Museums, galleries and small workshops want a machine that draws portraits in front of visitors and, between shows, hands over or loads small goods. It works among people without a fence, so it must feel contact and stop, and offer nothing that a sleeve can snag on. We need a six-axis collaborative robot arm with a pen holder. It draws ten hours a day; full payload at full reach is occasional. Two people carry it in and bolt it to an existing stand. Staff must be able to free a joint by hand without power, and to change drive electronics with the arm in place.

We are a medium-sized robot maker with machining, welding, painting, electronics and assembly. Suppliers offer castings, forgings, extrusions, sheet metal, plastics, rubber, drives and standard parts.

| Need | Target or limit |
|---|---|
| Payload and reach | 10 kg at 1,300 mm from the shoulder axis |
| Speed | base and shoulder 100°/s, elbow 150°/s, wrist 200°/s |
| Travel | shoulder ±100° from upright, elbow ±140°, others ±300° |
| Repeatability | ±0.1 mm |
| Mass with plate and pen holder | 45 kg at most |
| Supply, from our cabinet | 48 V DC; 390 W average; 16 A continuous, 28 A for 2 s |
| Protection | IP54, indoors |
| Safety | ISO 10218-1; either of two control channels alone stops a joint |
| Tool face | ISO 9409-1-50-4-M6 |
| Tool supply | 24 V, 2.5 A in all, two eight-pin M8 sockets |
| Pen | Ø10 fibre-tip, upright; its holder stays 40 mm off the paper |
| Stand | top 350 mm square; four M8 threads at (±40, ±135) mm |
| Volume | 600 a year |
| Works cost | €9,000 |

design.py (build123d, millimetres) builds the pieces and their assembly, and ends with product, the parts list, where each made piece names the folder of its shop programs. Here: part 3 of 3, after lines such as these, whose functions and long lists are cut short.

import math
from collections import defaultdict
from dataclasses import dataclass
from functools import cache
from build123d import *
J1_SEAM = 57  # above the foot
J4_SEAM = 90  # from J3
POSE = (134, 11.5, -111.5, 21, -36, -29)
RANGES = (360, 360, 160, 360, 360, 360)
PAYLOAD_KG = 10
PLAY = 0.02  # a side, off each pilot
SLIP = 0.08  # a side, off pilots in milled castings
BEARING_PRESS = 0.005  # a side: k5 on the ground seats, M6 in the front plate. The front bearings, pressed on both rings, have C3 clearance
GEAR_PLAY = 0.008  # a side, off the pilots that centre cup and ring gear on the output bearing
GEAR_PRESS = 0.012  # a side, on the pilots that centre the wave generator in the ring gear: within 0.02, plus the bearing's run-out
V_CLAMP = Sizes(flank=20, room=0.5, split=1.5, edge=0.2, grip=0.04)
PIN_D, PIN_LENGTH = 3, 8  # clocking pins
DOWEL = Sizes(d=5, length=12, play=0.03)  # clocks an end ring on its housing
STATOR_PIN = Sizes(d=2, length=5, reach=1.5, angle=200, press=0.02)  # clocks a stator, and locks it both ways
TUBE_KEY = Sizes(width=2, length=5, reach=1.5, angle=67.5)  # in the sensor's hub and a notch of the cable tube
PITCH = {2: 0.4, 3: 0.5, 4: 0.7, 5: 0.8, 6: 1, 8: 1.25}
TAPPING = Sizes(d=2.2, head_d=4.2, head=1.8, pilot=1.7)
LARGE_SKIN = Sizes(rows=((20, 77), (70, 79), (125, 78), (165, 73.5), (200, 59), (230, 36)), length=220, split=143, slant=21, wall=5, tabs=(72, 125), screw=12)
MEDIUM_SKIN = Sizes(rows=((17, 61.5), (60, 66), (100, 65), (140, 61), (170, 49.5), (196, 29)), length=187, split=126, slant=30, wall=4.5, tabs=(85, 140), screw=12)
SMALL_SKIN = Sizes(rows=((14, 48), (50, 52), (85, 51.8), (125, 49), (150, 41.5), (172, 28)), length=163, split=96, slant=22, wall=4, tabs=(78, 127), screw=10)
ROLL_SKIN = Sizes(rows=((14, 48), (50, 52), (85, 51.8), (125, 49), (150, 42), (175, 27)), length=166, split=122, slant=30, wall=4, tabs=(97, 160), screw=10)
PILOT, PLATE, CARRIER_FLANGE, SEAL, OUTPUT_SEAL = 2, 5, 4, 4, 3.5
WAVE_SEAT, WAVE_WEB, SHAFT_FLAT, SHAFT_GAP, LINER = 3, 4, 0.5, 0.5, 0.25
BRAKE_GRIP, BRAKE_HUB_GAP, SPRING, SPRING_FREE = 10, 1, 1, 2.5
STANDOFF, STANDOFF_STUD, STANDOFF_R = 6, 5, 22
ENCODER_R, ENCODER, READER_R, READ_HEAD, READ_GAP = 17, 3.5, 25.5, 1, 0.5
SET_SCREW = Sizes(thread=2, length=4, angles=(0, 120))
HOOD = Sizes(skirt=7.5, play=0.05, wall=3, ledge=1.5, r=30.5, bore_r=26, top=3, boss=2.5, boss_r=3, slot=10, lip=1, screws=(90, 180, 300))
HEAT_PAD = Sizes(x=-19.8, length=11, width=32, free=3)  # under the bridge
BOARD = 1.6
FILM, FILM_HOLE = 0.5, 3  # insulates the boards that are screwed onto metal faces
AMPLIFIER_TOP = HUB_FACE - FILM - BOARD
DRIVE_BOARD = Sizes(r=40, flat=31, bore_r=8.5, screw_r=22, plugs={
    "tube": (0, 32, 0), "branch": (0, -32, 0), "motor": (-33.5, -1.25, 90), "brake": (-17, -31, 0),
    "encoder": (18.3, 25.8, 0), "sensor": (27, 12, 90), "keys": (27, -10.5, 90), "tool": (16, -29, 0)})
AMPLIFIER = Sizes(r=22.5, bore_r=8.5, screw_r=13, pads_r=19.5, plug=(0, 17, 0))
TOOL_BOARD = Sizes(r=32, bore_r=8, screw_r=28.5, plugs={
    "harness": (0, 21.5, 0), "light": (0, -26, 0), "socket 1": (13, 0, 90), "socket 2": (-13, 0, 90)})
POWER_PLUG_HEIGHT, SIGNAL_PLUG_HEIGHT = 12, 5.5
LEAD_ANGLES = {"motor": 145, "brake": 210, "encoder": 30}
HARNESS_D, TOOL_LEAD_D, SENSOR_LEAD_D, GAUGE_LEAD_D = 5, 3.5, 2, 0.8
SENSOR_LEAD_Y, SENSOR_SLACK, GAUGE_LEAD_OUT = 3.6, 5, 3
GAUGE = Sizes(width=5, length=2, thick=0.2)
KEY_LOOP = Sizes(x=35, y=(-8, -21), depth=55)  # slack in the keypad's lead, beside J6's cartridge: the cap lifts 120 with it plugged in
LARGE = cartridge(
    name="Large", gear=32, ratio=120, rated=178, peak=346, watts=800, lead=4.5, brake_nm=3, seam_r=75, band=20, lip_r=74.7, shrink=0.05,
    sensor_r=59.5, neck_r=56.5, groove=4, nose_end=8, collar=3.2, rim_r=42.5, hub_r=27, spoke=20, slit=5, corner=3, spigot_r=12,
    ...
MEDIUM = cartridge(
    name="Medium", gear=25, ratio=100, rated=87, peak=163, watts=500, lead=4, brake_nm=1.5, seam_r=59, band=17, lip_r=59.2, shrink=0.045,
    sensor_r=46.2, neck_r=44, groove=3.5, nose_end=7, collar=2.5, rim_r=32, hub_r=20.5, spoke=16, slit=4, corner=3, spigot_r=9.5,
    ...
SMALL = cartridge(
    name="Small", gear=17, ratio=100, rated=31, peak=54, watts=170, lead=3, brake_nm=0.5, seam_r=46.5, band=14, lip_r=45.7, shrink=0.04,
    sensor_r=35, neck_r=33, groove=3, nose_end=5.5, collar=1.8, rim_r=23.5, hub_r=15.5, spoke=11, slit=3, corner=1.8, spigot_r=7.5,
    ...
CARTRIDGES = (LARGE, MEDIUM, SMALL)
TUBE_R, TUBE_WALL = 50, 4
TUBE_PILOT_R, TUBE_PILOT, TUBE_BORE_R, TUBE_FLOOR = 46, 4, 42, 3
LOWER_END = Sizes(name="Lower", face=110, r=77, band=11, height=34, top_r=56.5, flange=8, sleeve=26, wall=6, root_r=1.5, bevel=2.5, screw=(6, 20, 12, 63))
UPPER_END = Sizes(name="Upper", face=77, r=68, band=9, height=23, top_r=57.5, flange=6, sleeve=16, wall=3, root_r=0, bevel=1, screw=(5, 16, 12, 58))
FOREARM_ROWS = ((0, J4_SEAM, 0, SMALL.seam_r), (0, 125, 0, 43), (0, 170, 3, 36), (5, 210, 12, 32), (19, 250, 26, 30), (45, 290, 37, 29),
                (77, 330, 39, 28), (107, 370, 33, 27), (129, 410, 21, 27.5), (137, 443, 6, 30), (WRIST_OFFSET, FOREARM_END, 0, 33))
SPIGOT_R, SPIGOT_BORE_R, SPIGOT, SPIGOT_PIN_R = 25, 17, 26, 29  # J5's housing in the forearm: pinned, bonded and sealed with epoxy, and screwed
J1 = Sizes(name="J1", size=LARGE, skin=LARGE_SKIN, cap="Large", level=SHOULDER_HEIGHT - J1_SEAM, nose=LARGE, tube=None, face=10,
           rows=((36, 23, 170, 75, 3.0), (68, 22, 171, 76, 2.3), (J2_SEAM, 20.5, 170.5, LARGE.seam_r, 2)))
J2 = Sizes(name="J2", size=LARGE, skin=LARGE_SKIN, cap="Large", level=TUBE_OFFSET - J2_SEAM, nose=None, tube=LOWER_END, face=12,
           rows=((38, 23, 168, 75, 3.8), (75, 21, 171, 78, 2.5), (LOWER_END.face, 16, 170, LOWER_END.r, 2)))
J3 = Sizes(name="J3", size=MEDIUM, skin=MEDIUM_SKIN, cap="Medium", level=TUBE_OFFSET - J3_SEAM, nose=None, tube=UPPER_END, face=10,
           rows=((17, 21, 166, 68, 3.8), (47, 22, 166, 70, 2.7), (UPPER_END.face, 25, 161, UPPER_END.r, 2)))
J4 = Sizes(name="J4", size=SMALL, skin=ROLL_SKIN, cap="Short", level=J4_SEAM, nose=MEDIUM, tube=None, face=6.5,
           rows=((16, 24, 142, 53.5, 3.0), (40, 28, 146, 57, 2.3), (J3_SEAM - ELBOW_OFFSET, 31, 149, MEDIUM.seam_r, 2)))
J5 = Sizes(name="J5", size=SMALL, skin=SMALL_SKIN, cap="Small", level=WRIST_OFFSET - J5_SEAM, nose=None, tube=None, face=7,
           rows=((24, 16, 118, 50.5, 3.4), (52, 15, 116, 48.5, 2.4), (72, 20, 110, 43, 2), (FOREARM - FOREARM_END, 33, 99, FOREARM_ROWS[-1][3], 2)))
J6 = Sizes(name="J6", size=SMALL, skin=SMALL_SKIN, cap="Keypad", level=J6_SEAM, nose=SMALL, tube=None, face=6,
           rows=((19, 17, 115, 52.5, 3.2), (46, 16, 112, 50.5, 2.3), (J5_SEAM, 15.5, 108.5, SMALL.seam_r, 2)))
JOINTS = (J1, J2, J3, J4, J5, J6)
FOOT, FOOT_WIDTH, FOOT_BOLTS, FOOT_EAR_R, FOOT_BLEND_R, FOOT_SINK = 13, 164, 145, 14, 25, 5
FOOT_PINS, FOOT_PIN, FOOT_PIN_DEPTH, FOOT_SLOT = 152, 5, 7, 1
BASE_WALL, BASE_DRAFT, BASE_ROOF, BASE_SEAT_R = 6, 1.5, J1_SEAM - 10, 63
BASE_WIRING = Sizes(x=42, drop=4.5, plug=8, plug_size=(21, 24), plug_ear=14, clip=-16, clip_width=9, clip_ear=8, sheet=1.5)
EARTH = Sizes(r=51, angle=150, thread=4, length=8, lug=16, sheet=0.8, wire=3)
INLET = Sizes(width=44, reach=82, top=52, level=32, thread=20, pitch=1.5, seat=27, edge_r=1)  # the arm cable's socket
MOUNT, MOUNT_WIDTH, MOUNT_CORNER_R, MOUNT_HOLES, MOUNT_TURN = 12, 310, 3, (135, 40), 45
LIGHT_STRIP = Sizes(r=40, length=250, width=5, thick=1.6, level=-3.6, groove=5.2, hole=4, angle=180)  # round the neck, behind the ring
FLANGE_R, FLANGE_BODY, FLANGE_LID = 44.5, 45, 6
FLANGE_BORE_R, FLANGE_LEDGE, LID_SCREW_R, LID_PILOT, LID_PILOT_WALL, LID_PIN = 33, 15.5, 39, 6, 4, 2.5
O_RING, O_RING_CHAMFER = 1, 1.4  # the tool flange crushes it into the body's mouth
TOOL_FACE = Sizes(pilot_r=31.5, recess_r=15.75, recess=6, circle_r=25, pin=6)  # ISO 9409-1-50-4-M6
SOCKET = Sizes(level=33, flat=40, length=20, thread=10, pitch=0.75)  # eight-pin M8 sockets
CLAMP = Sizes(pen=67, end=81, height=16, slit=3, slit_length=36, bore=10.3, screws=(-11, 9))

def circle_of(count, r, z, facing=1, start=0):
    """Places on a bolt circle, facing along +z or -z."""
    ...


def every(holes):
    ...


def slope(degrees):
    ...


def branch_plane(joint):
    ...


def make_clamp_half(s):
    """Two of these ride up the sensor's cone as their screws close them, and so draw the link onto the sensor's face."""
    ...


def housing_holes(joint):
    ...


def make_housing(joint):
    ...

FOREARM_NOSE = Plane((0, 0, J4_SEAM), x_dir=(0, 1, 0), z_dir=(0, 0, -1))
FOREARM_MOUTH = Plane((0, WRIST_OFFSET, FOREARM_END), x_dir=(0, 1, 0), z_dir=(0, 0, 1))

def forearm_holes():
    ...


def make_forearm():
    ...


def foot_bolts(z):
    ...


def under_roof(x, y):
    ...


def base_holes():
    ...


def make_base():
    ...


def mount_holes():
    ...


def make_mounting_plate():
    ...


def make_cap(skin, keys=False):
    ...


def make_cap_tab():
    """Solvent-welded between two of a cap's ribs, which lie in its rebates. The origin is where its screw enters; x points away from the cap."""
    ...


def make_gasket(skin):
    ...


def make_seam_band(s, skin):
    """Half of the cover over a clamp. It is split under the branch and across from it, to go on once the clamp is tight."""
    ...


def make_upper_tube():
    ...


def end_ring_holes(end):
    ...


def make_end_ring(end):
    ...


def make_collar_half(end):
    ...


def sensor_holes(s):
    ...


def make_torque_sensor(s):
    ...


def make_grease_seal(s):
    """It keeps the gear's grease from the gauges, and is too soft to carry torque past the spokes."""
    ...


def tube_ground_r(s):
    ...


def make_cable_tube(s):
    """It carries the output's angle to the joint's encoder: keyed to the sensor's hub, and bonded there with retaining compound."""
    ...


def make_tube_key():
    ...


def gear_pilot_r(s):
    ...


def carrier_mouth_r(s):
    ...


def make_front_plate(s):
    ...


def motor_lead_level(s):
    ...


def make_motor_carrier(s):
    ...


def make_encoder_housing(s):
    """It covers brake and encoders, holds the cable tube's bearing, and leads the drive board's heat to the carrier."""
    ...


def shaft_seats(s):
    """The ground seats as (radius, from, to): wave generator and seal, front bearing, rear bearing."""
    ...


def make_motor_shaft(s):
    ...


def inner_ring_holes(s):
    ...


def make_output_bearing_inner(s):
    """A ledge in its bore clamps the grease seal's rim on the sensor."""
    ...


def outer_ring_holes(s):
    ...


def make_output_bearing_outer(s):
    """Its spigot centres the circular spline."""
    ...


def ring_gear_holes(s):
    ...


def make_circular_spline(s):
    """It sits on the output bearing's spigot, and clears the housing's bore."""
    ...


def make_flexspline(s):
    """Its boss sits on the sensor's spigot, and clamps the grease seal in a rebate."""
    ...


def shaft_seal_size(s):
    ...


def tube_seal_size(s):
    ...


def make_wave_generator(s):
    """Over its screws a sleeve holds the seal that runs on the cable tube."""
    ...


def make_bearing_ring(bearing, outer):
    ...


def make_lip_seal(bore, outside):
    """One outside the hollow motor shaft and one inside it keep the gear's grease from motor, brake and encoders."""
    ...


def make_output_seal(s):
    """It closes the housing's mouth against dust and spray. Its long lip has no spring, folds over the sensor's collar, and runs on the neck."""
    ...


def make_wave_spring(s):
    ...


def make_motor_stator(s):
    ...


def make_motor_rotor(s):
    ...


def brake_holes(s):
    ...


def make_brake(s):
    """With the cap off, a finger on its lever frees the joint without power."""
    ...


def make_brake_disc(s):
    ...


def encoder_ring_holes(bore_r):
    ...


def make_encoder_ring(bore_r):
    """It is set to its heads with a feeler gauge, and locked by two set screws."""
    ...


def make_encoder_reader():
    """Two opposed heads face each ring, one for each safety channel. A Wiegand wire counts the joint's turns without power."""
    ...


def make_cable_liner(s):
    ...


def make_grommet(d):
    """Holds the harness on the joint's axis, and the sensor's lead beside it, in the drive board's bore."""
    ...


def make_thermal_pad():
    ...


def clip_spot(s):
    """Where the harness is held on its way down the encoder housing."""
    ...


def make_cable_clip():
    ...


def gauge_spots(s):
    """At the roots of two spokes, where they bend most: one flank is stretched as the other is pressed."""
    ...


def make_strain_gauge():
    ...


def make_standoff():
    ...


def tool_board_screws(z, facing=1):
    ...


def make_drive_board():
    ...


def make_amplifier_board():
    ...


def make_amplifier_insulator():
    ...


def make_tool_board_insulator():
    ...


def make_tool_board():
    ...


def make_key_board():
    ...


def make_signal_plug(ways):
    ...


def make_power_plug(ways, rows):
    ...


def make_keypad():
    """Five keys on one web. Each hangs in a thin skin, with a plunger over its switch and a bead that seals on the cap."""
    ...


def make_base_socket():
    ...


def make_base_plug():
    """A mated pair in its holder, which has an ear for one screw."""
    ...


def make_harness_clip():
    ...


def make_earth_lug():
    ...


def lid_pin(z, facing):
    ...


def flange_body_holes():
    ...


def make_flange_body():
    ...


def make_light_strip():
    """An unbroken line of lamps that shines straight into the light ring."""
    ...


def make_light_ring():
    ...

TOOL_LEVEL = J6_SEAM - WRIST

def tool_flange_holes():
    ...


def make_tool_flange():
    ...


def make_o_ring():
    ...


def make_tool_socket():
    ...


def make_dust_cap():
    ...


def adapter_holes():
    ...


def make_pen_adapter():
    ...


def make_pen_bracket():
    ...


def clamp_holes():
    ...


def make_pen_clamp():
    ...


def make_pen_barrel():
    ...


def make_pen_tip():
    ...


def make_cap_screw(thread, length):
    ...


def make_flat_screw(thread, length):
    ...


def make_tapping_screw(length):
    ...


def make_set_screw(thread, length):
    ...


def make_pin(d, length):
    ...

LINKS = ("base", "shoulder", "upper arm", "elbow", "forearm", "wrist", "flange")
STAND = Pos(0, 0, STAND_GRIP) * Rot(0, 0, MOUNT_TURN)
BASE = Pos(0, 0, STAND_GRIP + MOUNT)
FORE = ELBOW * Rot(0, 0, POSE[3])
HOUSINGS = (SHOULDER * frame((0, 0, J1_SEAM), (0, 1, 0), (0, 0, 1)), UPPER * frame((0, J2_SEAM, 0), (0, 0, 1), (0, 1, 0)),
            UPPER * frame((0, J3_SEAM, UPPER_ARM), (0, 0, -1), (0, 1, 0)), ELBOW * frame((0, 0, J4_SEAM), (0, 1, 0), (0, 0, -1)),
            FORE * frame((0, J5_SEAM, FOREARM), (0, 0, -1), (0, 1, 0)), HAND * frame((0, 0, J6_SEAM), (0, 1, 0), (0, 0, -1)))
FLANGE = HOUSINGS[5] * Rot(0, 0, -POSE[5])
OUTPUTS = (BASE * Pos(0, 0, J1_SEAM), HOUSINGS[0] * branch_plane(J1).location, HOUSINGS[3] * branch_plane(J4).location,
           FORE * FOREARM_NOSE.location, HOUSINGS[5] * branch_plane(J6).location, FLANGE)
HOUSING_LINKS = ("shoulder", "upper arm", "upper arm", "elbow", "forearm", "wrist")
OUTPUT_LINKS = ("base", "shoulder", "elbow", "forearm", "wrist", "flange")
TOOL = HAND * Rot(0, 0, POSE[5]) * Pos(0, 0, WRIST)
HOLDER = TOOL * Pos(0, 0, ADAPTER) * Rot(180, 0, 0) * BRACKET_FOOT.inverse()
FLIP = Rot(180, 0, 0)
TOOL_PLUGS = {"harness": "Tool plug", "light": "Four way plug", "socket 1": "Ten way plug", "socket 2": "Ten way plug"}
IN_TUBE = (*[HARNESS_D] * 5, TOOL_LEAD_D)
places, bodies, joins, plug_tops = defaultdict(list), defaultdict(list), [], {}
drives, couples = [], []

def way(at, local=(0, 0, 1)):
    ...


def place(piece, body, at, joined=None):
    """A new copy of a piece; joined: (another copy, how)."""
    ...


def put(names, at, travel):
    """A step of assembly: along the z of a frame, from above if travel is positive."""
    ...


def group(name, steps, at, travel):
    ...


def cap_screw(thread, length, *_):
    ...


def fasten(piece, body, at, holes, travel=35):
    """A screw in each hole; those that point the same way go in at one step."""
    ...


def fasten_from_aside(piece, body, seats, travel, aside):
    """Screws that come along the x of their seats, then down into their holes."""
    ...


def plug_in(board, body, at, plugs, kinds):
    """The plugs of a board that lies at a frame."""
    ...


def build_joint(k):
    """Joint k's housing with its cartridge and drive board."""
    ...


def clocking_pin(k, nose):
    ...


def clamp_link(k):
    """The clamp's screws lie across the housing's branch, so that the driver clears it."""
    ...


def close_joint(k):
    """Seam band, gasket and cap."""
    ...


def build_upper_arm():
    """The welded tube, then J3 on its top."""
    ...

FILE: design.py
def build_flange():
    body = place("Flange body", "flange", FLANGE)
    strip_at, tool_at = FLANGE * Rot(0, 0, LIGHT_STRIP.angle - 4) * Pos(0, 0, LIGHT_STRIP.level), FLANGE * Pos(0, 0, -FLANGE_LEDGE - FILM) * FLIP
    steps = [{"put": [body]}, clocking_pin(5, body),
             put(place("Clocking pin", "flange", FLANGE * lid_pin(-FLANGE_BODY - LID_PIN, 1)[0], (body, "press")), FLANGE, -15),
             {"put": [place("LED strip", "flange", strip_at, (body, "glue"))], "in_place": "wound"},
             put(place("Light ring", "flange", FLANGE, (body, "glue")), FLANGE, 30),
             put(place("Tool board insulator", "flange", tool_at * Pos(0, 0, -FILM)), tool_at, 40),
             *group("tool unit", plug_in(place("Tool board", "flange", tool_at), "flange", tool_at, TOOL_BOARD.plugs, TOOL_PLUGS), tool_at, 40),
             *fasten(cap_screw(2, 6), "flange", tool_at, tool_board_screws(BOARD))]
    for hole in flange_body_holes()["socket"]:
        at = FLANGE * hole.at
        steps += [put(place("Tool socket", "flange", at), at, 20), put(place("Dust cap", "flange", at * Pos(0, 0, 5)), at, 10)]
    lid = [{"put": [place("Tool flange", "flange", FLANGE)]}, put(place("O-ring", "flange", FLANGE * Pos(0, 0, O_RING / 2 - FLANGE_BODY)), FLANGE, 10)]
    return [*group("flange unit", steps, FLANGE, -30), *clamp_link(5), *group("lid", lid, FLANGE, -15),
            *fasten(cap_screw(3, 8), "flange", FLANGE, tool_flange_holes()["lid"])]


def build_pen_holder():
    pen = HOLDER * Pos(CLAMP.pen, 0, 0)
    arm = [{"put": [place("Pen adapter", "flange", TOOL)]}, put(place("Pen bracket", "flange", HOLDER), TOOL, 20),
           *fasten(cap_screw(4, 20), "flange", TOOL, adapter_holes()["bracket"])]
    return [put(place("Tool pin", "flange", TOOL * Pos(TOOL_FACE.circle_r, 0, -6), ("Tool flange-1", "press")), TOOL, 15),
            *group("pen arm", arm, TOOL, 20), *fasten(cap_screw(6, 12), "flange", TOOL, adapter_holes()["flange"], 20),
            put(place("Pen clamp", "flange", HOLDER), HOLDER, 12), *fasten(cap_screw(3, 16), "flange", HOLDER, clamp_holes()["lap"], 17),
            put([place("Pen barrel", "flange", pen, ("Pen clamp-1", "clamp")), place("Pen tip", "flange", pen)], HOLDER, 80),
            *fasten("Clamp screw, nylon patch", "flange", HOLDER, clamp_holes()["near cheek"])]


def build_base():
    """J1 is clamped on the base, and plugged in through the open foot, before the base goes on its plate.

    The socket is screwed in with its tails loose; their crimped contacts then latch into the plug.
    """
    w, holes = BASE_WIRING, base_holes()
    fittings = (("Earth lug", holes["earth"][0].at), ("Base plug", under_roof(w.x, w.plug)), ("Harness clip", under_roof(w.x, w.clip)))
    return [{"put": [place("Base", "base", BASE)]}, *fasten("Base socket", "base", BASE, holes["inlet"]),
            clocking_pin(0, "Base-1"), *group("J1", build_joint(0), OUTPUTS[0], 30), *clamp_link(0),
            put([place(piece, "base", BASE * at) for piece, at in fittings], BASE, -60),
            *fasten("Earth screw", "base", BASE, [hole.at * Pos(0, 0, EARTH.sheet) for hole in holes["earth"]], 60),
            *fasten(cap_screw(3, 6), "base", BASE, [hole.at * Pos(0, 0, w.sheet) for hole in holes["wiring"]], 60)]


def build_arm():
    plate, wrist_pin = place("Mounting plate", "base", STAND), FORE * FOREARM_MOUTH.location * Pos(SPIGOT_PIN_R, 0, -PIN_LENGTH / 2)
    foot_seats = [BASE * at * Rot(0, 0, 45 + 90 * k) for k, at in enumerate(foot_bolts(FOOT - FOOT_SINK))]
    joins.append(["J5 housing-1", "Forearm-1", "glue"])
    return [
        {"put": [plate]}, *fasten("Stand screw", "base", STAND, [hole for hole in mount_holes()["stand"] if abs(hole.at.position.Y) > MOUNT_HOLES[1] + 1]),
        put([place("Foot pin", "base", BASE * at, (plate, "press")) for at in circle_of(2, FOOT_PINS / 2, -6)], BASE, 15),
        *group("base with J1", build_base(), BASE, 20), *fasten_from_aside(cap_screw(8, 20), "base", foot_seats, 35, 80),
        clocking_pin(1, "J1 housing-1"), *group("J2", build_joint(1), OUTPUTS[1], 30), *clamp_link(1),
        *build_upper_arm(),
        *group("J4", [*build_joint(3), clocking_pin(2, "J4 housing-1")], OUTPUTS[2], -30), *clamp_link(2),
        *group("forearm", [{"put": [place("Forearm", "forearm", FORE)]}, clocking_pin(3, "Forearm-1")], OUTPUTS[3], -30), *clamp_link(3),
        *group("J5", [*build_joint(4), put(place("Clocking pin", "forearm", wrist_pin, ("J5 housing-1", "press")), FORE, -35)], FORE, 35),
        *fasten("Forearm screw, nylon patch", "forearm", FORE, forearm_holes()["spigot"], 18),
        *group("J6", [*build_joint(5), clocking_pin(4, "J6 housing-1")], OUTPUTS[4], -30), *clamp_link(4),
        *build_flange(), *[step for k in range(len(JOINTS)) for step in close_joint(k)], *build_pen_holder()]


# ================================================================ cables
def run(body, at, *points):
    return [(body, (at * Pos(p)).position) for p in points]


def bend_r(d):
    return 3.05 * d


def into(board, use, d):
    """The last two corners of a cable: over its plug, and on it."""
    return run(*plug_tops[board, use], (0, 0, bend_r(d) + 0.3), (0, 0, 0))


def cable(d, finish, corners):
    """A cable along straight runs, each corner rounded to three diameters."""
    points = [p for _, p in corners]
    ways = [(b - a).normalized() for a, b in zip(points, points[1:])]
    through = [(*corners[0], ways[0])]
    for (body, p), before, after in zip(corners[1:], ways, ways[1:]):
        reach = max(bend_r(d) * slope(before.get_angle(after) / 2), 2 * d)
        through += [(body, p - before * reach, before), (body, p + after * reach, after)]
    through.append((*corners[-1], ways[-1]))
    apart = [b for a, b in zip(through, through[1:-1]) if (b[1] - a[1]).length > 1.5 and (b[1] - points[-1]).length > 1.5]
    return {"d": d, "finish": finish, "through": [[body, list(p), list(w)] for body, p, w in (through[0], *apart, through[-1])]}


def plug_loop(d):
    """How far from a board's seat a cable turns over toward a power plug."""
    return BOARD + POWER_PLUG_HEIGHT + bend_r(d) + 0.3


def through_tube(k, before):
    """From a corner that lies so far before joint k's seam, along its axis, to its drive board."""
    d = IN_TUBE[k]
    return [*run(OUTPUT_LINKS[k], HOUSINGS[k], (0, 0, -before)), *run(HOUSING_LINKS[k], HOUSINGS[k], (0, 0, JOINTS[k].size.board + plug_loop(d))),
            *into(f"Drive board-{k + 1}", "tool" if JOINTS[k] is J6 else "tube", d)]


def to_branch(k):
    """From joint k's drive board to the corner from which the harness drops through its clip."""
    s = JOINTS[k].size
    return [*reversed(into(f"Drive board-{k + 1}", "branch", HARNESS_D)), *run(HOUSING_LINKS[k], HOUSINGS[k], (clip_spot(s)[0], 0, s.board + plug_loop(HARNESS_D)))]


def in_branch(k):
    return [*to_branch(k), *run(HOUSING_LINKS[k], HOUSINGS[k], (clip_spot(JOINTS[k].size)[0], 0, JOINTS[k].level))]


def across_nose(k, other):
    return [*to_branch(k), *through_tube(other, JOINTS[k].rows[-1][0] - clip_spot(JOINTS[k].size)[0])]


def base_leads():
    """From the socket to the plug and to the earth screw; then the corners from the plug through the clip."""
    w, e, holes = BASE_WIRING, EARTH, base_holes()
    level, half, back = BASE_ROOF - w.drop, w.plug_size[1] / 2, INLET.reach - 14.5
    tails = run("base", BASE, (0, back, INLET.level), (0, w.x, INLET.level), (w.x, w.x, level), (w.x, w.plug + half, level))
    earth = [*run("base", BASE, (-5, back, INLET.level), (-5, back - 14, INLET.level)),
             *run("base", BASE * holes["earth"][0].at, *[(-e.lug - out, 0, e.sheet + e.wire / 2) for out in (14, 0)])]
    onward = run("base", BASE, (w.x, w.plug - half, level), (w.x, -w.x, level), (0, -w.x, INLET.level))
    return [cable(HARNESS_D, "black rubber", tails), cable(e.wire, "green plastic", earth)], onward


def harness():
    tails, inlet = base_leads()
    forearm = run("forearm", FORE, *[(0, y, z) for y, z, _, _ in FOREARM_ROWS[3:-1]])
    sections = (inlet + through_tube(0, J1_SEAM - INLET.level), across_nose(0, 1), in_branch(1) + in_branch(2)[::-1],
                across_nose(3, 2)[::-1], through_tube(3, 80)[::-1] + forearm + in_branch(4)[::-1], across_nose(5, 4)[::-1])
    to_tool = through_tube(5, FLANGE_LEDGE + FILM + plug_loop(TOOL_LEAD_D))[::-1] + into("Tool board-1", "harness", TOOL_LEAD_D)
    return [*tails, *[cable(HARNESS_D, "black rubber", corners) for corners in sections], cable(TOOL_LEAD_D, "black rubber", to_tool)]

def joint_leads(k):
    """Motor, brake, encoders and torque amplifier, each to its plug on the drive board; the gauges to the amplifier's pads."""
    s, at, body, board = JOINTS[k].size, HOUSINGS[k], HOUSING_LINKS[k], f"Drive board-{k + 1}"
    sources = (("motor", s.lead, "orange plastic", s.stator_r - 1.5, motor_lead_level(s)), ("brake", 1.6, "red plastic", s.brake_r, s.brake_end - 4),
               ("encoder", 2, "grey plastic", READER_R, s.reader + BOARD / 2))
    leads = []
    for use, d, finish, r, z in sources:
        beside = DRIVE_BOARD.r + d / 2 + 0.5
        outside = max(r + 1.6 * bend_r(d), beside, (s.hood_r + d) * (z < s.brake_end))
        top = s.board + BOARD + (POWER_PLUG_HEIGHT if use == "motor" else SIGNAL_PLUG_HEIGHT) + bend_r(d) + 0.3
        corners = (r, 0, z), (outside, 0, z), (max(beside - 0.6, s.hood_r), 0, top)
        leads.append(cable(d, finish, run(body, at * Rot(0, 0, LEAD_ANGLES[use]), *corners) + into(board, use, d)))
    d, output = SENSOR_LEAD_D, OUTPUT_LINKS[k]
    slack, over_parts = bend_r(d) + 0.3 + SENSOR_SLACK, plug_loop(d) - BOARD - SIGNAL_PLUG_HEIGHT
    start = run(*plug_tops[f"Amplifier board-{k + 1}", "sensor"], (0, 0, 0), (0, 0, slack))
    x, y, z = (at.inverse() * Pos(start[1][1])).position
    round_harness = run(output, at, (math.copysign(16, x), 0, z)) if y < -abs(x) else []
    sensor = [*start, *round_harness,
              *run(output, at, (0, SENSOR_LEAD_Y, AMPLIFIER_TOP - SIGNAL_PLUG_HEIGHT - slack)), *run(body, at, (0, SENSOR_LEAD_Y, s.board + plug_loop(d))),
              *run(*plug_tops[board, "sensor"], (0, 0, over_parts), (0, 0, 0))]
    leads.append(cable(d, "blue plastic", sensor))
    pads = AMPLIFIER_TOP
    over = pads - bend_r(GAUGE_LEAD_D) - 0.3
    for x, y, z in gauge_spots(s):
        side, pad_x = math.copysign(1, y), math.copysign(AMPLIFIER.pads_r, x)
        out = y + side * GAUGE_LEAD_OUT
        corners = (x, y + side * GAUGE.thick, z), (x, out, z), (x, out, over), (pad_x, 1.4 * side, over), (pad_x, 1.4 * side, pads)
        leads.append(cable(GAUGE_LEAD_D, "white plastic", run(output, OUTPUTS[k], *corners)))
    return leads


def keypad_lead():
    start, end = into("Key board-1", "keys", 2)[::-1], into("Drive board-6", "keys", 2)
    (near, far), high, low = KEY_LOOP.y, SMALL.board + BOARD + SIGNAL_PLUG_HEIGHT + bend_r(2) + 0.3, SMALL.board - KEY_LOOP.depth
    slack = run("wrist", HOUSINGS[5], *[(KEY_LOOP.x, y, z) for y, z in ((far, high), (far, low), (near, low), (near, high))])
    return cable(2, "grey plastic", start + slack + end)


def wrist_leads():
    loop, strip = FLANGE_LEDGE + FILM + BOARD + SIGNAL_PLUG_HEIGHT + bend_r(2) + 0.3, LIGHT_STRIP
    light = run("flange", FLANGE * Rot(0, 0, strip.angle), (strip.r, 0, strip.level), (6, 0, strip.level), (6, 0, -loop))
    leads = [cable(2, "grey plastic", light + into("Tool board-1", "light", 2)), keypad_lead()]
    for use, hole in zip(("socket 1", "socket 2"), flange_body_holes()["socket"]):
        corners = run("flange", FLANGE * hole.at, (0, 0, -11), (0, 0, abs(TOOL_BOARD.plugs[use][0]) - SOCKET.flat))
        leads.append(cable(3, "grey plastic", corners + into("Tool board-1", use, 3)[1:]))
    return leads


# ================================================================ parts list
WHITE, ALUMINIUM, CASTING = "#eeedec", "aluminium 6061-T6", "aluminium A356"
RING_GRAMS = {6806: 13, 6805: 11, 6804: 9, 6803: 4, 6703: 2, 6702: 1.8, 6701: 1.5}  # half a bearing


def threads(holes):
    return [{"male": False, "d": h.tap, "pitch": h.pitch, "from": list(h.at.position), "to": list((h.at * Pos(0, 0, -h.tap_depth)).position)} for h in holes if h.tap]


def stud(d, pitch, start, end, male=True):
    return {"male": male, "d": d, "pitch": pitch, "from": [0, 0, start], "to": [0, 0, end]}


def parts_list():
    pieces = {}

    def made(name, material, finish):
        pieces[name] = {"folder": name.lower().replace(" ", "_"), "material": material, "finish": finish}

    def bought(name, what, material, finish, grams, tapped_holes=()):
        pieces[name] = {"bought": what, "material": material, "finish": finish, "grams": grams} | ({"threads": tapped_holes} if tapped_holes else {})

    for name in ("Base", "Forearm", *[f"{joint.name} housing" for joint in JOINTS]):
        made(name, CASTING, WHITE + " paint")
    for name in (*[f"{joint.cap} cap" for joint in JOINTS], "Cap tab", "Lower collar half", "Upper collar half"):
        made(name, "PC-ABS", WHITE + " plastic")
    for size in ("Large", "Medium", "Small", "Short"):
        made(f"{size} cap gasket", "foam", "grey rubber")
    for name in ("Lower end ring", "Upper end ring", "Flange body", "Tool flange", "Pen adapter", "Pen bracket"):
        made(name, ALUMINIUM, "aluminium")
    for name in ("Drive board", "Amplifier board", "Tool board", "Key board"):
        made(name, "FR4", "green plastic")
    for name in ("Amplifier insulator", "Tool board insulator"):
        made(name, "PET", "white plastic")
    made("Upper tube", "aluminium 6063-T6", "#8f9092 paint")
    made("Mounting plate", ALUMINIUM, "black paint")
    made("Light ring", "PC", "#f3eaff plastic")
    made("Keypad", "silicone", "light grey rubber")
    made("Pen clamp", "acetal (POM)", "white plastic")
    for s in CARTRIDGES:
        n, grams = s.name, s.grams
        made(f"{n} seam band", "PC-ABS", WHITE + " plastic")
        made(f"{n} clamp half", "aluminium 7075-T6", "aluminium")
        made(f"{n} torque sensor", "aluminium 7075-T6", "aluminium")
        made(f"{n} front plate", ALUMINIUM, "aluminium")
        made(f"{n} motor carrier", ALUMINIUM, "aluminium")
        made(f"{n} encoder housing", ALUMINIUM, "aluminium")
        made(f"{n} grease seal", "rubber NBR", "black rubber")
        made(f"{n} motor shaft", "steel C45", "steel")
        made(f"{n} cable tube", "stainless steel 304", "stainless steel")
        gear = f"strain wave reducer CSG-{s.gear}-{s.ratio}, size {s.gear}, {s.ratio}:1, hollow"
        roller = f"crossed roller bearing {2 * s.bearing_bore_r:g}x{2 * s.bearing_r}x{s.bearing}, sealed, with mounting holes"
        motor = f"frameless brushless servo motor {2 * s.stator_r:g}x{s.stack}, 48 V {s.watts} W, with a thermistor in its winding"
        brake = f"spring-applied brake {s.brake_nm} N m, 48 V {4 + 2 * s.brake_nm:.0f} W, with hand release"
        bought(f"{n} circular spline", gear, "steel", "steel", grams["ring_gear"], threads(every(ring_gear_holes(s))))
        bought(f"{n} flexspline", gear, "steel", "steel", grams["cup"])
        bought(f"{n} wave generator", gear, "steel", "steel", grams["wave"])
        bought(f"{n} crossed roller bearing inner ring", roller, "steel", "steel", grams["inner"], threads(inner_ring_holes(s)))
        bought(f"{n} crossed roller bearing outer ring", roller, "steel", "steel", grams["outer"], threads(outer_ring_holes(s)))
        bought(f"{n} motor stator", motor, "steel", "copper", grams["stator"])
        bought(f"{n} motor rotor", motor, "steel", "blackened steel", grams["rotor"])
        bought(f"{n} brake", brake, "steel", "zinc steel", grams["brake"], threads(every(brake_holes(s))))
        bought(f"{n} brake disc", brake, "steel", "blackened steel", grams["disc"])
        for use, (bore, outside) in (("shaft", shaft_seal_size(s)), ("tube", tube_seal_size(s))):
            bought(f"{n} {use} seal", f"NBR lip seal {bore:g}x{outside}x{SEAL}", "rubber NBR", "black rubber", 3)
        bought(f"{n} output seal", f"NBR dust lip seal {2 * s.neck_r:g}x{2 * s.bearing_r}x{OUTPUT_SEAL}", "rubber NBR", "black rubber", grams["seal"])
        bought(f"{n} wave spring", f"wave spring washer for a {s.rear[2]} mm bearing seat, {SPRING_FREE} high when free", "spring steel", "blackened steel", 1)
        bought(f"{n} cable liner", f"nylon sleeving {2 * s.tube_r - 2:g}x{LINER}", "PA6", "white plastic", round(0.2 * s.tube_r))
        bought(f"{n} motor encoder ring", f"magnetic encoder ring, 17 bit, bore {2 * s.tail_r:g}", "steel", "blackened steel", 14,
               threads(encoder_ring_holes(s.tail_r)))
        bought(f"{n} joint encoder ring", f"absolute magnetic encoder ring, 20 bit, bore {2 * s.tube_r:g}", "steel", "blackened steel", 18,
               threads(encoder_ring_holes(s.tube_r)))
        for number, bore, outside, width in (s.front, s.rear, s.steady):
            clearance = " C3" if number in (LARGE.front[0], MEDIUM.front[0], SMALL.front[0]) else ""
            for which in ("inner", "outer"):
                bought(f"Bearing {number} {which} ring", f"deep groove ball bearing {number} ZZ{clearance}, {bore}x{outside}x{width}, shielded, greased for life",
                       "steel", "steel", RING_GRAMS[number])
    bought("Encoder reader", "two-channel magnetic encoder reader, each channel with a head on both rings, Wiegand turn counter, 2 x SPI, 3.3 V", "FR4", "blue plastic", 9)
    bought("Tube key", f"parallel key DIN 6885 B {TUBE_KEY.width}x{TUBE_KEY.width}x{TUBE_KEY.length}", "steel", "steel", 0.15)
    bought("Strain gauge", "foil strain gauge, two parallel grids, 1000 ohm", "polyimide", "orange plastic", 0.004)
    bought("Thermal pad", f"soft thermal gap pad, 6 W/m K, {HEAT_PAD.length}x{HEAT_PAD.width}x{HEAT_PAD.free}", "silicone", "grey rubber", 3)
    bought("Cable clip", f"stick-on cable clip for {HARNESS_D} mm", "PA6", "white plastic", 0.3)
    bought("LED strip", f"RGB chip-on-board LED strip {LIGHT_STRIP.width}x{LIGHT_STRIP.length}, 24 V 2 W", "silicone", "white plastic", 3)
    bought("Standoff", f"hex standoff M3x{STANDOFF}, male-female", "brass", "brass", 1.3,
           [stud(3, PITCH[3], 0, -STANDOFF_STUD), stud(3, PITCH[3], STANDOFF, STANDOFF - STANDOFF_STUD, False)])
    bought("Harness plug", "Nano-Fit 2x7 header with plug, keyed unlike the motor's, 8 A a pin", "PA6", "white plastic", 3.5)
    bought("Base plug", "Nano-Fit 2x7 wire-to-wire pair in a screw-down holder, keyed, 8 A a pin", "PA6", "white plastic", 7)
    bought("Harness clip", f"cushioned P-clip for {HARNESS_D} mm, M3", "steel", "zinc steel", 2)
    bought("Earth lug", f"serrated ring terminal M{EARTH.thread} for 2.5 mm2, tinned", "copper", "tin", 1)
    bought("Motor plug", "Nano-Fit 2x7 header with keyed plug, 8 A a pin", "PA6", "black plastic", 3.5)
    bought("Tool plug", "Nano-Fit 2x3 header with keyed plug, 8 A a pin", "PA6", "black plastic", 1.5)
    for name, ways in (("Brake", 2), ("Three way", 3), ("Four way", 4), ("Eight way", 8), ("Ten way", 10)):
        bought(f"{name} plug", f"JST GH {ways}-way header with keyed plug", "PA6", "white plastic", 0.4)
    bought("Base socket", "M23 hybrid panel socket with a leading earth contact, 48 V 28 A, IP67", "brass", "nickel", 70, [stud(INLET.thread, INLET.pitch, 0, -12)])
    bought("Tool socket", "M8 eight-pin panel socket, IP67", "brass", "nickel", 8, [stud(SOCKET.thread, SOCKET.pitch, 0, -11), stud(8, 1, 5, 1, False)])
    bought("Dust cap", "dust cap for an M8 socket", "PA6", "black plastic", 0.5, [stud(8, 1, 0, -3)])
    for length in (LARGE_SKIN.screw, SMALL_SKIN.screw):
        bought(f"Cap tab screw {length}", f"countersunk socket screw for plastics {TAPPING.d}x{length}", "steel", "zinc steel", 0.3, [stud(TAPPING.d, -1, -1.4, -length)])
    for d in (HARNESS_D, TOOL_LEAD_D):
        bought(f"Grommet {d}", f"blind grommet for a 17 mm hole, slit, and punched {d} and {SENSOR_LEAD_D}", "rubber EPDM", "black rubber", 1.2)
    bought("Pen barrel", "fibre-tip pen 10 x 143", "ABS", "black plastic", 7)
    bought("Pen tip", "fibre-tip pen 10 x 143", "aluminium", "steel", 5)
    for name, standard in (("Clocking pin", f"ISO2338 {PIN_D}x{PIN_LENGTH}"), ("Foot pin", "ISO2338 5x12"), ("Tool pin", "ISO2338 6x12"),
                           ("Dowel", f"ISO2338 {DOWEL.d}x{DOWEL.length}"),
                           ("Stator pin", f"ISO2338 {STATOR_PIN.d}x{STATOR_PIN.length}"), ("Keypad screw", "TAPPING 2.2x6.5"), ("Collar screw, nylon patch", "ISO10642 M2x8"),
                           ("Clamp screw, nylon patch", "ISO10642 M3x20"), ("Stand screw", "ISO4762 M8x25"), ("Earth screw", f"ISO4762 M{EARTH.thread}x{EARTH.length}")):
        pieces[name] = {"bought": standard, "finish": "steel"}
    pieces["Forearm screw, nylon patch"] = {"bought": "ISO10642 M4x12", "finish": WHITE + " paint"}
    pieces["O-ring"] = {"bought": f"ORING {2 * FLANGE_BORE_R}x{O_RING}", "material": "rubber NBR"}
    standards = {"Cap": "ISO4762 ", "Set": "ISO4026 "}
    return pieces | {name: {"bought": standards[name.split()[0]] + name.split()[2].rstrip(","), "finish": "zinc steel"} for name in places if name.endswith("thread lock")}


def joint_list():
    joints = []
    for k, (joint, at) in enumerate(zip(JOINTS, HOUSINGS)):
        hinge = {"type": "hinge", "at": list((at * Pos(0, 0, joint.size.band)).position), "axis": way(at, (0, 0, -1 if joint in (J4, J6) else 1))}
        joints += [{"name": joint.name, "on": LINKS[k], "moves": LINKS[k + 1], "range": [-RANGES[k] - POSE[k], RANGES[k] - POSE[k]], **hinge},
                   {"name": f"{joint.name} rotor", "on": HOUSING_LINKS[k], "moves": f"{joint.name} rotor", **hinge}]
    return joints


def tolerances():
    """Every seat and pilot has a class on its size as drawn; dowel holes, and the holes that meet bought units, have a position."""
    def positions(holes, zone=0.1):
        return [{"at": list((hole.at * Pos(0, 0, -hole.sink - 2)).position), "position": zone} | ({"size": "H7"} if hole.reamed else {}) for hole in holes]

    def fit(r, z, size, at=Location(), **more):
        return {"at": list((at * Pos(r, 0, z)).position), "size": size, "ra": 1.6} | more

    def hold(piece, face, *features):
        listed[piece] = {"general": "ISO 2768-fH", "datums": [list(face), features[0]["at"]], "features": list(features)}

    def nose(s, at):
        return fit(s.nose_bore_r, s.nose_end - 1.5, "H7", at)

    listed = {}
    for joint in JOINTS:
        s, end, holes = joint.size, branch_plane(joint).location, housing_holes(joint)
        branch = nose(joint.nose, end) if joint.nose else fit(TUBE_PILOT_R, -2, "H7", end) if joint.tube else fit(SPIGOT_R - SLIP, SPIGOT - 3, "h8", end)
        hold(f"{joint.name} housing", (s.case_screw[3], 0, s.shoulder), fit(s.bearing_r, s.bearing_end, "H7"), branch,
             *positions(holes["case"]), *positions(holes["pin"], 0.05))
    hold("Base", (LARGE.sensor_r - 1, 0, J1_SEAM + LARGE.nose_end), nose(LARGE, Pos(0, 0, J1_SEAM)), *positions(base_holes()["pin"], 0.05))
    hold("Forearm", (SMALL.sensor_r - 1, 0, J4_SEAM - SMALL.nose_end), nose(SMALL, FOREARM_NOSE.location), fit(SPIGOT_R, -3, "H8", FOREARM_MOUTH.location),
         *positions(forearm_holes()["pin"] + forearm_holes()["spigot pin"], 0.05))
    for end in (LOWER_END, UPPER_END):
        hold(f"{end.name} end ring", (TUBE_R, 0, 0), fit(TUBE_PILOT_R - SLIP, -2, "h7"), *positions(end_ring_holes(end)["pin"], 0.05))
    for s in CARTRIDGES:
        holes, (journal, front, rear) = sensor_holes(s), shaft_seats(s)
        hold(f"{s.name} torque sensor", (s.neck_r - 1, 0, s.band), fit(s.bearing_bore_r - GEAR_PLAY, s.band + 1, "js6"), fit(s.spigot_r - GEAR_PLAY, s.sensor_end + 1, "js6"),
             fit(s.tube_r, s.sensor_end, "H7"), fit(s.nose_bore_r - PLAY, s.nose_end - 1, "js7"), *positions(holes["rim"] + holes["hub"]))
        hold(f"{s.name} clamp half", (0, s.sensor_r - 1, s.groove), fit(s.neck_r + V_CLAMP.room, s.groove - 1, "H10", Rot(0, 0, 90)),
             fit(s.sensor_r + V_CLAMP.room, s.nose_end, "H10", Rot(0, 0, 90)))
        hold(f"{s.name} front plate", (0, s.gear_r - 0.5, s.gear_end), fit(gear_pilot_r(s) + GEAR_PRESS, s.gear_end - 1, "js6"),
             fit(s.front[2] / 2 - BEARING_PRESS, s.front_seat + 2, "JS6", position=0.025), fit(carrier_mouth_r(s) - PLAY, s.plate_end + 1, "js7", position=0.03))
        hold(f"{s.name} motor carrier", (0, s.gear_r - 0.5, s.plate_end), fit(carrier_mouth_r(s), s.plate_end + 1, "JS7"),
             fit(s.stator_r - s.shrink, s.stack_end - 2, [-0.02, 0]),
             fit((s.rear[2] + PLAY) / 2, s.floor + 2, "JS6"), fit(s.carrier_r, s.carrier_end - 2, "js8"))
        hold(f"{s.name} encoder housing", (s.carrier_r - 1, 0, s.carrier_end), fit(s.carrier_r + HOOD.play, s.carrier_end - 2, "JS8"),
             fit((s.steady[2] + PLAY) / 2, s.ceiling + 2, "JS6"))
        hold(f"{s.name} motor shaft", (s.journal_r - 2, 0, s.front_seat), fit(front[0], front[1] + 2, "js5"),
             *[fit(r, start + 2, "js5", position=0.01) for r, start, _ in (rear, journal)],
             fit(s.rotor_bore_r - PLAY, s.stack_end, "js7"), fit(s.tail_r - PLAY, s.shaft_end - 2, "js7", Rot(0, 0, 90)))
        hold(f"{s.name} cable tube", (s.tube_r - 0.7, 0, s.tube_start), fit(tube_ground_r(s), s.tube_seal, "js6", ra=0.4))
    holes, t = tool_flange_holes(), TOOL_FACE
    hold("Flange body", (LID_SCREW_R - 2, 0, -FLANGE_BODY), fit(FLANGE_BORE_R, 3 - FLANGE_BODY, "H7"), nose(SMALL, Location()),
         *positions(flange_body_holes()["lid pin"], 0.05))
    hold("Tool flange", (t.circle_r, 0, TOOL_LEVEL), fit(t.recess_r, TOOL_LEVEL + 3, "H7"), fit(t.pilot_r, TOOL_LEVEL + 3, "h8"),
         fit(FLANGE_BORE_R - PLAY, 3 - FLANGE_BODY, "js7"), *positions(holes["pin"] + holes["lid pin"], 0.05), *positions(holes["tool"], 0.2))
    return listed


def move(seconds, *angles):
    return {"move": {joint.name: angle for joint, angle in zip(JOINTS, angles)}, "seconds": seconds}


def copies(name, piece):
    return [at * piece for at in places[name]]


if __name__ == "__main__":
    order = build_arm()
    assembly = Compound(children=[
        *copies("Base", make_base()),  # Base
        *copies("Forearm", make_forearm()),  # Forearm
        *copies("J1 housing", make_housing(J1)),  # J1 housing
        *copies("J2 housing", make_housing(J2)),  # J2 housing
        *copies("J3 housing", make_housing(J3)),  # J3 housing
        *copies("J4 housing", make_housing(J4)),  # J4 housing
        *copies("J5 housing", make_housing(J5)),  # J5 housing
        *copies("J6 housing", make_housing(J6)),  # J6 housing
        *copies("Large cap", make_cap(LARGE_SKIN)),  # Large cap
        *copies("Medium cap", make_cap(MEDIUM_SKIN)),  # Medium cap
        *copies("Short cap", make_cap(ROLL_SKIN)),  # Short cap
        *copies("Small cap", make_cap(SMALL_SKIN)),  # Small cap
        *copies("Keypad cap", make_cap(SMALL_SKIN, True)),  # Keypad cap
        *copies("Cap tab", make_cap_tab()),  # Cap tab
        *copies("Lower collar half", make_collar_half(LOWER_END)),  # Lower collar half
        *copies("Upper collar half", make_collar_half(UPPER_END)),  # Upper collar half
        *copies("Large cap gasket", make_gasket(LARGE_SKIN)),  # Large cap gasket
        *copies("Medium cap gasket", make_gasket(MEDIUM_SKIN)),  # Medium cap gasket
        *copies("Small cap gasket", make_gasket(SMALL_SKIN)),  # Small cap gasket
        *copies("Short cap gasket", make_gasket(ROLL_SKIN)),  # Short cap gasket
        *copies("Lower end ring", make_end_ring(LOWER_END)),  # Lower end ring
        *copies("Upper end ring", make_end_ring(UPPER_END)),  # Upper end ring
        *copies("Flange body", make_flange_body()),  # Flange body
        *copies("Tool flange", make_tool_flange()),  # Tool flange
        *copies("Pen adapter", make_pen_adapter()),  # Pen adapter
        *copies("Pen bracket", make_pen_bracket()),  # Pen bracket
        *copies("Drive board", make_drive_board()),  # Drive board
        *copies("Amplifier board", make_amplifier_board()),  # Amplifier board
        *copies("Tool board", make_tool_board()),  # Tool board
        *copies("Amplifier insulator", make_amplifier_insulator()),  # Amplifier insulator
        *copies("Tool board insulator", make_tool_board_insulator()),  # Tool board insulator
        *copies("LED strip", make_light_strip()),  # LED strip
        *copies("Thermal pad", make_thermal_pad()),  # Thermal pad
        *copies("Cable clip", make_cable_clip()),  # Cable clip
        *copies("Key board", make_key_board()),  # Key board
        *copies("Upper tube", make_upper_tube()),  # Upper tube
        *copies("Mounting plate", make_mounting_plate()),  # Mounting plate
        *copies("Light ring", make_light_ring()),  # Light ring
        *copies("Keypad", make_keypad()),  # Keypad
        *copies("Pen clamp", make_pen_clamp()),  # Pen clamp
        *copies("Large seam band", make_seam_band(LARGE, LARGE_SKIN)),  # Large seam band
        *copies("Large torque sensor", make_torque_sensor(LARGE)),  # Large torque sensor
        *copies("Large front plate", make_front_plate(LARGE)),  # Large front plate
        *copies("Large motor carrier", make_motor_carrier(LARGE)),  # Large motor carrier
        *copies("Large motor shaft", make_motor_shaft(LARGE)),  # Large motor shaft
        *copies("Large cable tube", make_cable_tube(LARGE)),  # Large cable tube
        *copies("Large circular spline", make_circular_spline(LARGE)),  # Large circular spline
        *copies("Large flexspline", make_flexspline(LARGE)),  # Large flexspline
        *copies("Large wave generator", make_wave_generator(LARGE)),  # Large wave generator
        *copies("Large crossed roller bearing inner ring", make_output_bearing_inner(LARGE)),  # Large crossed roller bearing inner ring
        *copies("Large crossed roller bearing outer ring", make_output_bearing_outer(LARGE)),  # Large crossed roller bearing outer ring
        *copies("Large motor stator", make_motor_stator(LARGE)),  # Large motor stator
        *copies("Large motor rotor", make_motor_rotor(LARGE)),  # Large motor rotor
        *copies("Large brake", make_brake(LARGE)),  # Large brake
        *copies("Large brake disc", make_brake_disc(LARGE)),  # Large brake disc
        *copies("Large shaft seal", make_lip_seal(*shaft_seal_size(LARGE))),  # Large shaft seal
        *copies("Large tube seal", make_lip_seal(*tube_seal_size(LARGE))),  # Large tube seal
        *copies("Large output seal", make_output_seal(LARGE)),  # Large output seal
        *copies("Large clamp half", make_clamp_half(LARGE)),  # Large clamp half
        *copies("Large wave spring", make_wave_spring(LARGE)),  # Large wave spring
        *copies("Large encoder housing", make_encoder_housing(LARGE)),  # Large encoder housing
        *copies("Large grease seal", make_grease_seal(LARGE)),  # Large grease seal
        *copies("Bearing 6703 inner ring", make_bearing_ring(LARGE.steady, outer=False)),  # Bearing 6703 inner ring
        *copies("Bearing 6703 outer ring", make_bearing_ring(LARGE.steady, outer=True)),  # Bearing 6703 outer ring
        *copies("Large cable liner", make_cable_liner(LARGE)),  # Large cable liner
        *copies("Large motor encoder ring", make_encoder_ring(LARGE.tail_r)),  # Large motor encoder ring
        *copies("Large joint encoder ring", make_encoder_ring(LARGE.tube_r)),  # Large joint encoder ring
        *copies("Bearing 6806 inner ring", make_bearing_ring(LARGE.front, outer=False)),  # Bearing 6806 inner ring
        *copies("Bearing 6806 outer ring", make_bearing_ring(LARGE.front, outer=True)),  # Bearing 6806 outer ring
        *copies("Bearing 6805 inner ring", make_bearing_ring(MEDIUM.front, outer=False)),  # Bearing 6805 inner ring
        *copies("Bearing 6805 outer ring", make_bearing_ring(MEDIUM.front, outer=True)),  # Bearing 6805 outer ring
        *copies("Medium seam band", make_seam_band(MEDIUM, MEDIUM_SKIN)),  # Medium seam band
        *copies("Medium torque sensor", make_torque_sensor(MEDIUM)),  # Medium torque sensor
        *copies("Medium front plate", make_front_plate(MEDIUM)),  # Medium front plate
        *copies("Medium motor carrier", make_motor_carrier(MEDIUM)),  # Medium motor carrier
        *copies("Medium motor shaft", make_motor_shaft(MEDIUM)),  # Medium motor shaft
        *copies("Medium cable tube", make_cable_tube(MEDIUM)),  # Medium cable tube
        *copies("Medium circular spline", make_circular_spline(MEDIUM)),  # Medium circular spline
        *copies("Medium flexspline", make_flexspline(MEDIUM)),  # Medium flexspline
        *copies("Medium wave generator", make_wave_generator(MEDIUM)),  # Medium wave generator
        *copies("Medium crossed roller bearing inner ring", make_output_bearing_inner(MEDIUM)),  # Medium crossed roller bearing inner ring
        *copies("Medium crossed roller bearing outer ring", make_output_bearing_outer(MEDIUM)),  # Medium crossed roller bearing outer ring
        *copies("Medium motor stator", make_motor_stator(MEDIUM)),  # Medium motor stator
        *copies("Medium motor rotor", make_motor_rotor(MEDIUM)),  # Medium motor rotor
        *copies("Medium brake", make_brake(MEDIUM)),  # Medium brake
        *copies("Medium brake disc", make_brake_disc(MEDIUM)),  # Medium brake disc
        *copies("Medium shaft seal", make_lip_seal(*shaft_seal_size(MEDIUM))),  # Medium shaft seal
        *copies("Medium tube seal", make_lip_seal(*tube_seal_size(MEDIUM))),  # Medium tube seal
        *copies("Medium output seal", make_output_seal(MEDIUM)),  # Medium output seal
        *copies("Medium clamp half", make_clamp_half(MEDIUM)),  # Medium clamp half
        *copies("Medium wave spring", make_wave_spring(MEDIUM)),  # Medium wave spring
        *copies("Medium encoder housing", make_encoder_housing(MEDIUM)),  # Medium encoder housing
        *copies("Medium grease seal", make_grease_seal(MEDIUM)),  # Medium grease seal
        *copies("Bearing 6702 inner ring", make_bearing_ring(MEDIUM.steady, outer=False)),  # Bearing 6702 inner ring
        *copies("Bearing 6702 outer ring", make_bearing_ring(MEDIUM.steady, outer=True)),  # Bearing 6702 outer ring
        *copies("Medium cable liner", make_cable_liner(MEDIUM)),  # Medium cable liner
        *copies("Medium motor encoder ring", make_encoder_ring(MEDIUM.tail_r)),  # Medium motor encoder ring
        *copies("Medium joint encoder ring", make_encoder_ring(MEDIUM.tube_r)),  # Medium joint encoder ring
        *copies("Bearing 6804 inner ring", make_bearing_ring(SMALL.front, outer=False)),  # Bearing 6804 inner ring
        *copies("Bearing 6804 outer ring", make_bearing_ring(SMALL.front, outer=True)),  # Bearing 6804 outer ring
        *copies("Small seam band", make_seam_band(SMALL, SMALL_SKIN)),  # Small seam band
        *copies("Small torque sensor", make_torque_sensor(SMALL)),  # Small torque sensor
        *copies("Small front plate", make_front_plate(SMALL)),  # Small front plate
        *copies("Small motor carrier", make_motor_carrier(SMALL)),  # Small motor carrier
        *copies("Small motor shaft", make_motor_shaft(SMALL)),  # Small motor shaft
        *copies("Small cable tube", make_cable_tube(SMALL)),  # Small cable tube
        *copies("Small circular spline", make_circular_spline(SMALL)),  # Small circular spline
        *copies("Small flexspline", make_flexspline(SMALL)),  # Small flexspline
        *copies("Small wave generator", make_wave_generator(SMALL)),  # Small wave generator
        *copies("Small crossed roller bearing inner ring", make_output_bearing_inner(SMALL)),  # Small crossed roller bearing inner ring
        *copies("Small crossed roller bearing outer ring", make_output_bearing_outer(SMALL)),  # Small crossed roller bearing outer ring
        *copies("Small motor stator", make_motor_stator(SMALL)),  # Small motor stator
        *copies("Small motor rotor", make_motor_rotor(SMALL)),  # Small motor rotor
        *copies("Small brake", make_brake(SMALL)),  # Small brake
        *copies("Small brake disc", make_brake_disc(SMALL)),  # Small brake disc
        *copies("Small shaft seal", make_lip_seal(*shaft_seal_size(SMALL))),  # Small shaft seal
        *copies("Small tube seal", make_lip_seal(*tube_seal_size(SMALL))),  # Small tube seal
        *copies("Small output seal", make_output_seal(SMALL)),  # Small output seal
        *copies("Small clamp half", make_clamp_half(SMALL)),  # Small clamp half
        *copies("Small wave spring", make_wave_spring(SMALL)),  # Small wave spring
        *copies("Small encoder housing", make_encoder_housing(SMALL)),  # Small encoder housing
        *copies("Small grease seal", make_grease_seal(SMALL)),  # Small grease seal
        *copies("Bearing 6701 inner ring", make_bearing_ring(SMALL.steady, outer=False)),  # Bearing 6701 inner ring
        *copies("Bearing 6701 outer ring", make_bearing_ring(SMALL.steady, outer=True)),  # Bearing 6701 outer ring
        *copies("Small cable liner", make_cable_liner(SMALL)),  # Small cable liner
        *copies("Small motor encoder ring", make_encoder_ring(SMALL.tail_r)),  # Small motor encoder ring
        *copies("Small joint encoder ring", make_encoder_ring(SMALL.tube_r)),  # Small joint encoder ring
        *copies("Bearing 6803 inner ring", make_bearing_ring(SMALL.rear, outer=False)),  # Bearing 6803 inner ring
        *copies("Bearing 6803 outer ring", make_bearing_ring(SMALL.rear, outer=True)),  # Bearing 6803 outer ring
        *copies("Encoder reader", make_encoder_reader()),  # Encoder reader
        *copies("Strain gauge", make_strain_gauge()),  # Strain gauge
        *copies("Standoff", make_standoff()),  # Standoff
        *copies("Harness plug", make_power_plug(7, 2)),  # Harness plug
        *copies("Motor plug", make_power_plug(7, 2)),  # Motor plug
        *copies("Tool plug", make_power_plug(3, 2)),  # Tool plug
        *copies("Brake plug", make_signal_plug(2)),  # Brake plug
        *copies("Three way plug", make_signal_plug(3)),  # Three way plug
        *copies("Four way plug", make_signal_plug(4)),  # Four way plug
        *copies("Eight way plug", make_signal_plug(8)),  # Eight way plug
        *copies("Ten way plug", make_signal_plug(10)),  # Ten way plug
        *copies("Base socket", make_base_socket()),  # Base socket
        *copies("Base plug", make_base_plug()),  # Base plug
        *copies("Harness clip", make_harness_clip()),  # Harness clip
        *copies("Earth lug", make_earth_lug()),  # Earth lug
        *copies("Earth screw", make_cap_screw(EARTH.thread, EARTH.length)),  # Earth screw
        *copies("Tube key", make_tube_key()),  # Tube key
        *copies("Tool socket", make_tool_socket()),  # Tool socket
        *copies("Dust cap", make_dust_cap()),  # Dust cap
        *copies("Cap tab screw 12", make_flat_screw(TAPPING.d, LARGE_SKIN.screw)),  # Cap tab screw 12
        *copies("Cap tab screw 10", make_flat_screw(TAPPING.d, SMALL_SKIN.screw)),  # Cap tab screw 10
        *copies("Grommet 5", make_grommet(HARNESS_D)),  # Grommet 5
        *copies("Grommet 3.5", make_grommet(TOOL_LEAD_D)),  # Grommet 3.5
        *copies("Pen barrel", make_pen_barrel()),  # Pen barrel
        *copies("Pen tip", make_pen_tip()),  # Pen tip
        *copies("Clocking pin", make_pin(PIN_D, PIN_LENGTH)),  # Clocking pin
        *copies("Dowel", make_pin(DOWEL.d, DOWEL.length)),  # Dowel
        *copies("Foot pin", make_pin(FOOT_PIN, 12)),  # Foot pin
        *copies("Tool pin", make_pin(TOOL_FACE.pin, 12)),  # Tool pin
        *copies("Stator pin", make_pin(STATOR_PIN.d, STATOR_PIN.length)),  # Stator pin
        *copies("Keypad screw", make_tapping_screw(6.5)),  # Keypad screw
        *copies("Collar screw, nylon patch", make_flat_screw(2, 8)),  # Collar screw, nylon patch
        *copies("Clamp screw, nylon patch", make_flat_screw(3, 20)),  # Clamp screw, nylon patch
        *copies("Stand screw", make_cap_screw(8, 25)),  # Stand screw
        *copies("Forearm screw, nylon patch", make_flat_screw(4, 12)),  # Forearm screw, nylon patch
        *copies("O-ring", make_o_ring()),  # O-ring
        *copies("Set screw M2x4, thread lock", make_set_screw(SET_SCREW.thread, SET_SCREW.length)),  # Set screw M2x4, thread lock
        *copies("Cap screw M2x6, thread lock", make_cap_screw(2, 6)),  # Cap screw M2x6, thread lock
        *copies("Cap screw M3x6, thread lock", make_cap_screw(3, 6)),  # Cap screw M3x6, thread lock
        *copies("Cap screw M3x8, thread lock", make_cap_screw(3, 8)),  # Cap screw M3x8, thread lock
        *copies("Cap screw M3x12, thread lock", make_cap_screw(3, 12)),  # Cap screw M3x12, thread lock
        *copies("Cap screw M3x16, thread lock", make_cap_screw(3, 16)),  # Cap screw M3x16, thread lock
        *copies("Cap screw M3x20, thread lock", make_cap_screw(3, 20)),  # Cap screw M3x20, thread lock
        *copies("Cap screw M4x10, thread lock", make_cap_screw(4, 10)),  # Cap screw M4x10, thread lock
        *copies("Cap screw M4x12, thread lock", make_cap_screw(4, 12)),  # Cap screw M4x12, thread lock

        *copies("Cap screw M4x16, thread lock", make_cap_screw(4, 16)),  # Cap screw M4x16, thread lock
        *copies("Cap screw M4x20, thread lock", make_cap_screw(4, 20)),  # Cap screw M4x20, thread lock
        *copies("Cap screw M4x25, thread lock", make_cap_screw(4, 25)),  # Cap screw M4x25, thread lock
        *copies("Cap screw M5x16, thread lock", make_cap_screw(5, 16)),  # Cap screw M5x16, thread lock
        *copies("Cap screw M5x20, thread lock", make_cap_screw(5, 20)),  # Cap screw M5x20, thread lock
        *copies("Cap screw M5x30, thread lock", make_cap_screw(5, 30)),  # Cap screw M5x30, thread lock
        *copies("Cap screw M6x12, thread lock", make_cap_screw(6, 12)),  # Cap screw M6x12, thread lock
        *copies("Cap screw M6x20, thread lock", make_cap_screw(6, 20)),  # Cap screw M6x20, thread lock
        *copies("Cap screw M8x16, thread lock", make_cap_screw(8, 16)),  # Cap screw M8x16, thread lock
        *copies("Cap screw M8x20, thread lock", make_cap_screw(8, 20)),  # Cap screw M8x20, thread lock
    ])

    product = {
        "name": "Six-axis collaborative robot arm with pen holder",
        "yearly": 600,
        "pieces": parts_list(),
        "bodies": dict(bodies),
        "joins": joins,
        # The ranges are the joints' own. J2 clears the plate to about 120 degrees a side, and the controller keeps it there
        "joints": joint_list(),
        "couples": couples,
        "drives": drives,
        "tools": [{"on": "Tool flange-1", "at": list(TOOL.position), "payload_kg": PAYLOAD_KG}],
        # Rails: 48 V from the cabinet, whose breaker passes 28 A (1,340 W) for 2 s and 16 A for good, through the base socket and six harness
        #   sections, each with four AWG 20 wires and four pins a pole. The controller plans moves within that.
        #   Each drive board makes its own 12 V (gate drivers, 0.1 A) and two rails of 3.3 V, one for each safety channel (0.15 and 0.1 A).
        #   J6's board feeds the tool board through a 3 A fuse and a six-wire lead. That makes 24 V, 3 A, for the LED strip, the six
        #   short-proof outputs of 50 mA and, through a 1.5 A fuse each, the two tool sockets.
        # Earth: a green wire from the socket's leading contact to its own screw in the base, and two wires and pins in each section and in the
        #   tool lead. A plated screw pad on each board bonds that board's link. The cabinet ties 0 V to earth, so a chafed wire trips its breaker.
        # Each motor (24, 17 or 7 A at peak) and its thermistor: its drive board, orange lead, four pins a phase.
        # Each brake: that board's two switches, one in each pole, red lead. A 28 V clamp lets it close in about 20 ms.
        # Each pair of encoders: grey lead, with a supply and an SPI input for each of that board's two processors.
        # Each torque sensor: four white leads to its amplifier board; blue lead through the cable tube, with a supply and an I2C pair for each processor.
        #   Each processor checks force, speed and position, reports through its own transceiver, and can stop the joint alone.
        # Keypad: J6's drive board. LED strip and tool sockets: the tool board.
        # Stop button: on the pendant. The drives ramp down, and within 0.5 s the cabinet opens two channels that run beside the CAN pair.
        #   On each board one shuts the gate drivers and the brake's minus, the other takes away their supply and the brake's plus; both are read back.
        # Each harness section is threaded, plugged and tested with the cartridge whose tube it passes, and stays with it; its free plug goes
        #   through the nose to the neighbouring board, J1's to the plug in the base. Its fine-stranded wires lie loose about the axis and twist over
        #   200 mm or more, from the grommet to the neighbour's clip, which asks 0.2% of length at a full turn. It is drawn as one round cable
        "cables": [*harness(), *[lead for k in range(len(JOINTS)) for lead in joint_leads(k)], *wrist_leads()],
        "order": order,
        "show": [move(0.9, 11.6, -10.3, 9, -13.9, 4.1, 19.2), move(0.9, 27.1, -3, 2.4, -34.8, 2.4, 47.5), move(0.9, 18.4, 10.3, -7, -23.1, -0.3, 31.6),
                 move(0.9, 0, 0, 0, 0, 0, 0), move(0.8, 5, -4, 26, -11, -20, 15), move(2.4, -25, -12, 55, 30, -30, -325)],
        "tolerances": tolerances(),
        "stands": False,
        "mounted": ["Mounting plate-1", *[name for name in bodies["base"] if name.startswith("Stand screw")]],
        # 33 kg of arm, with 3.2 kg of mounting plate and its screws, and 0.2 kg of pen holder
        "spec": {"grams": 36400, "volts": 48, "watts": 390, "ip": 54, "mates": [["Tool flange-1", "PCD 50"]]},
    }
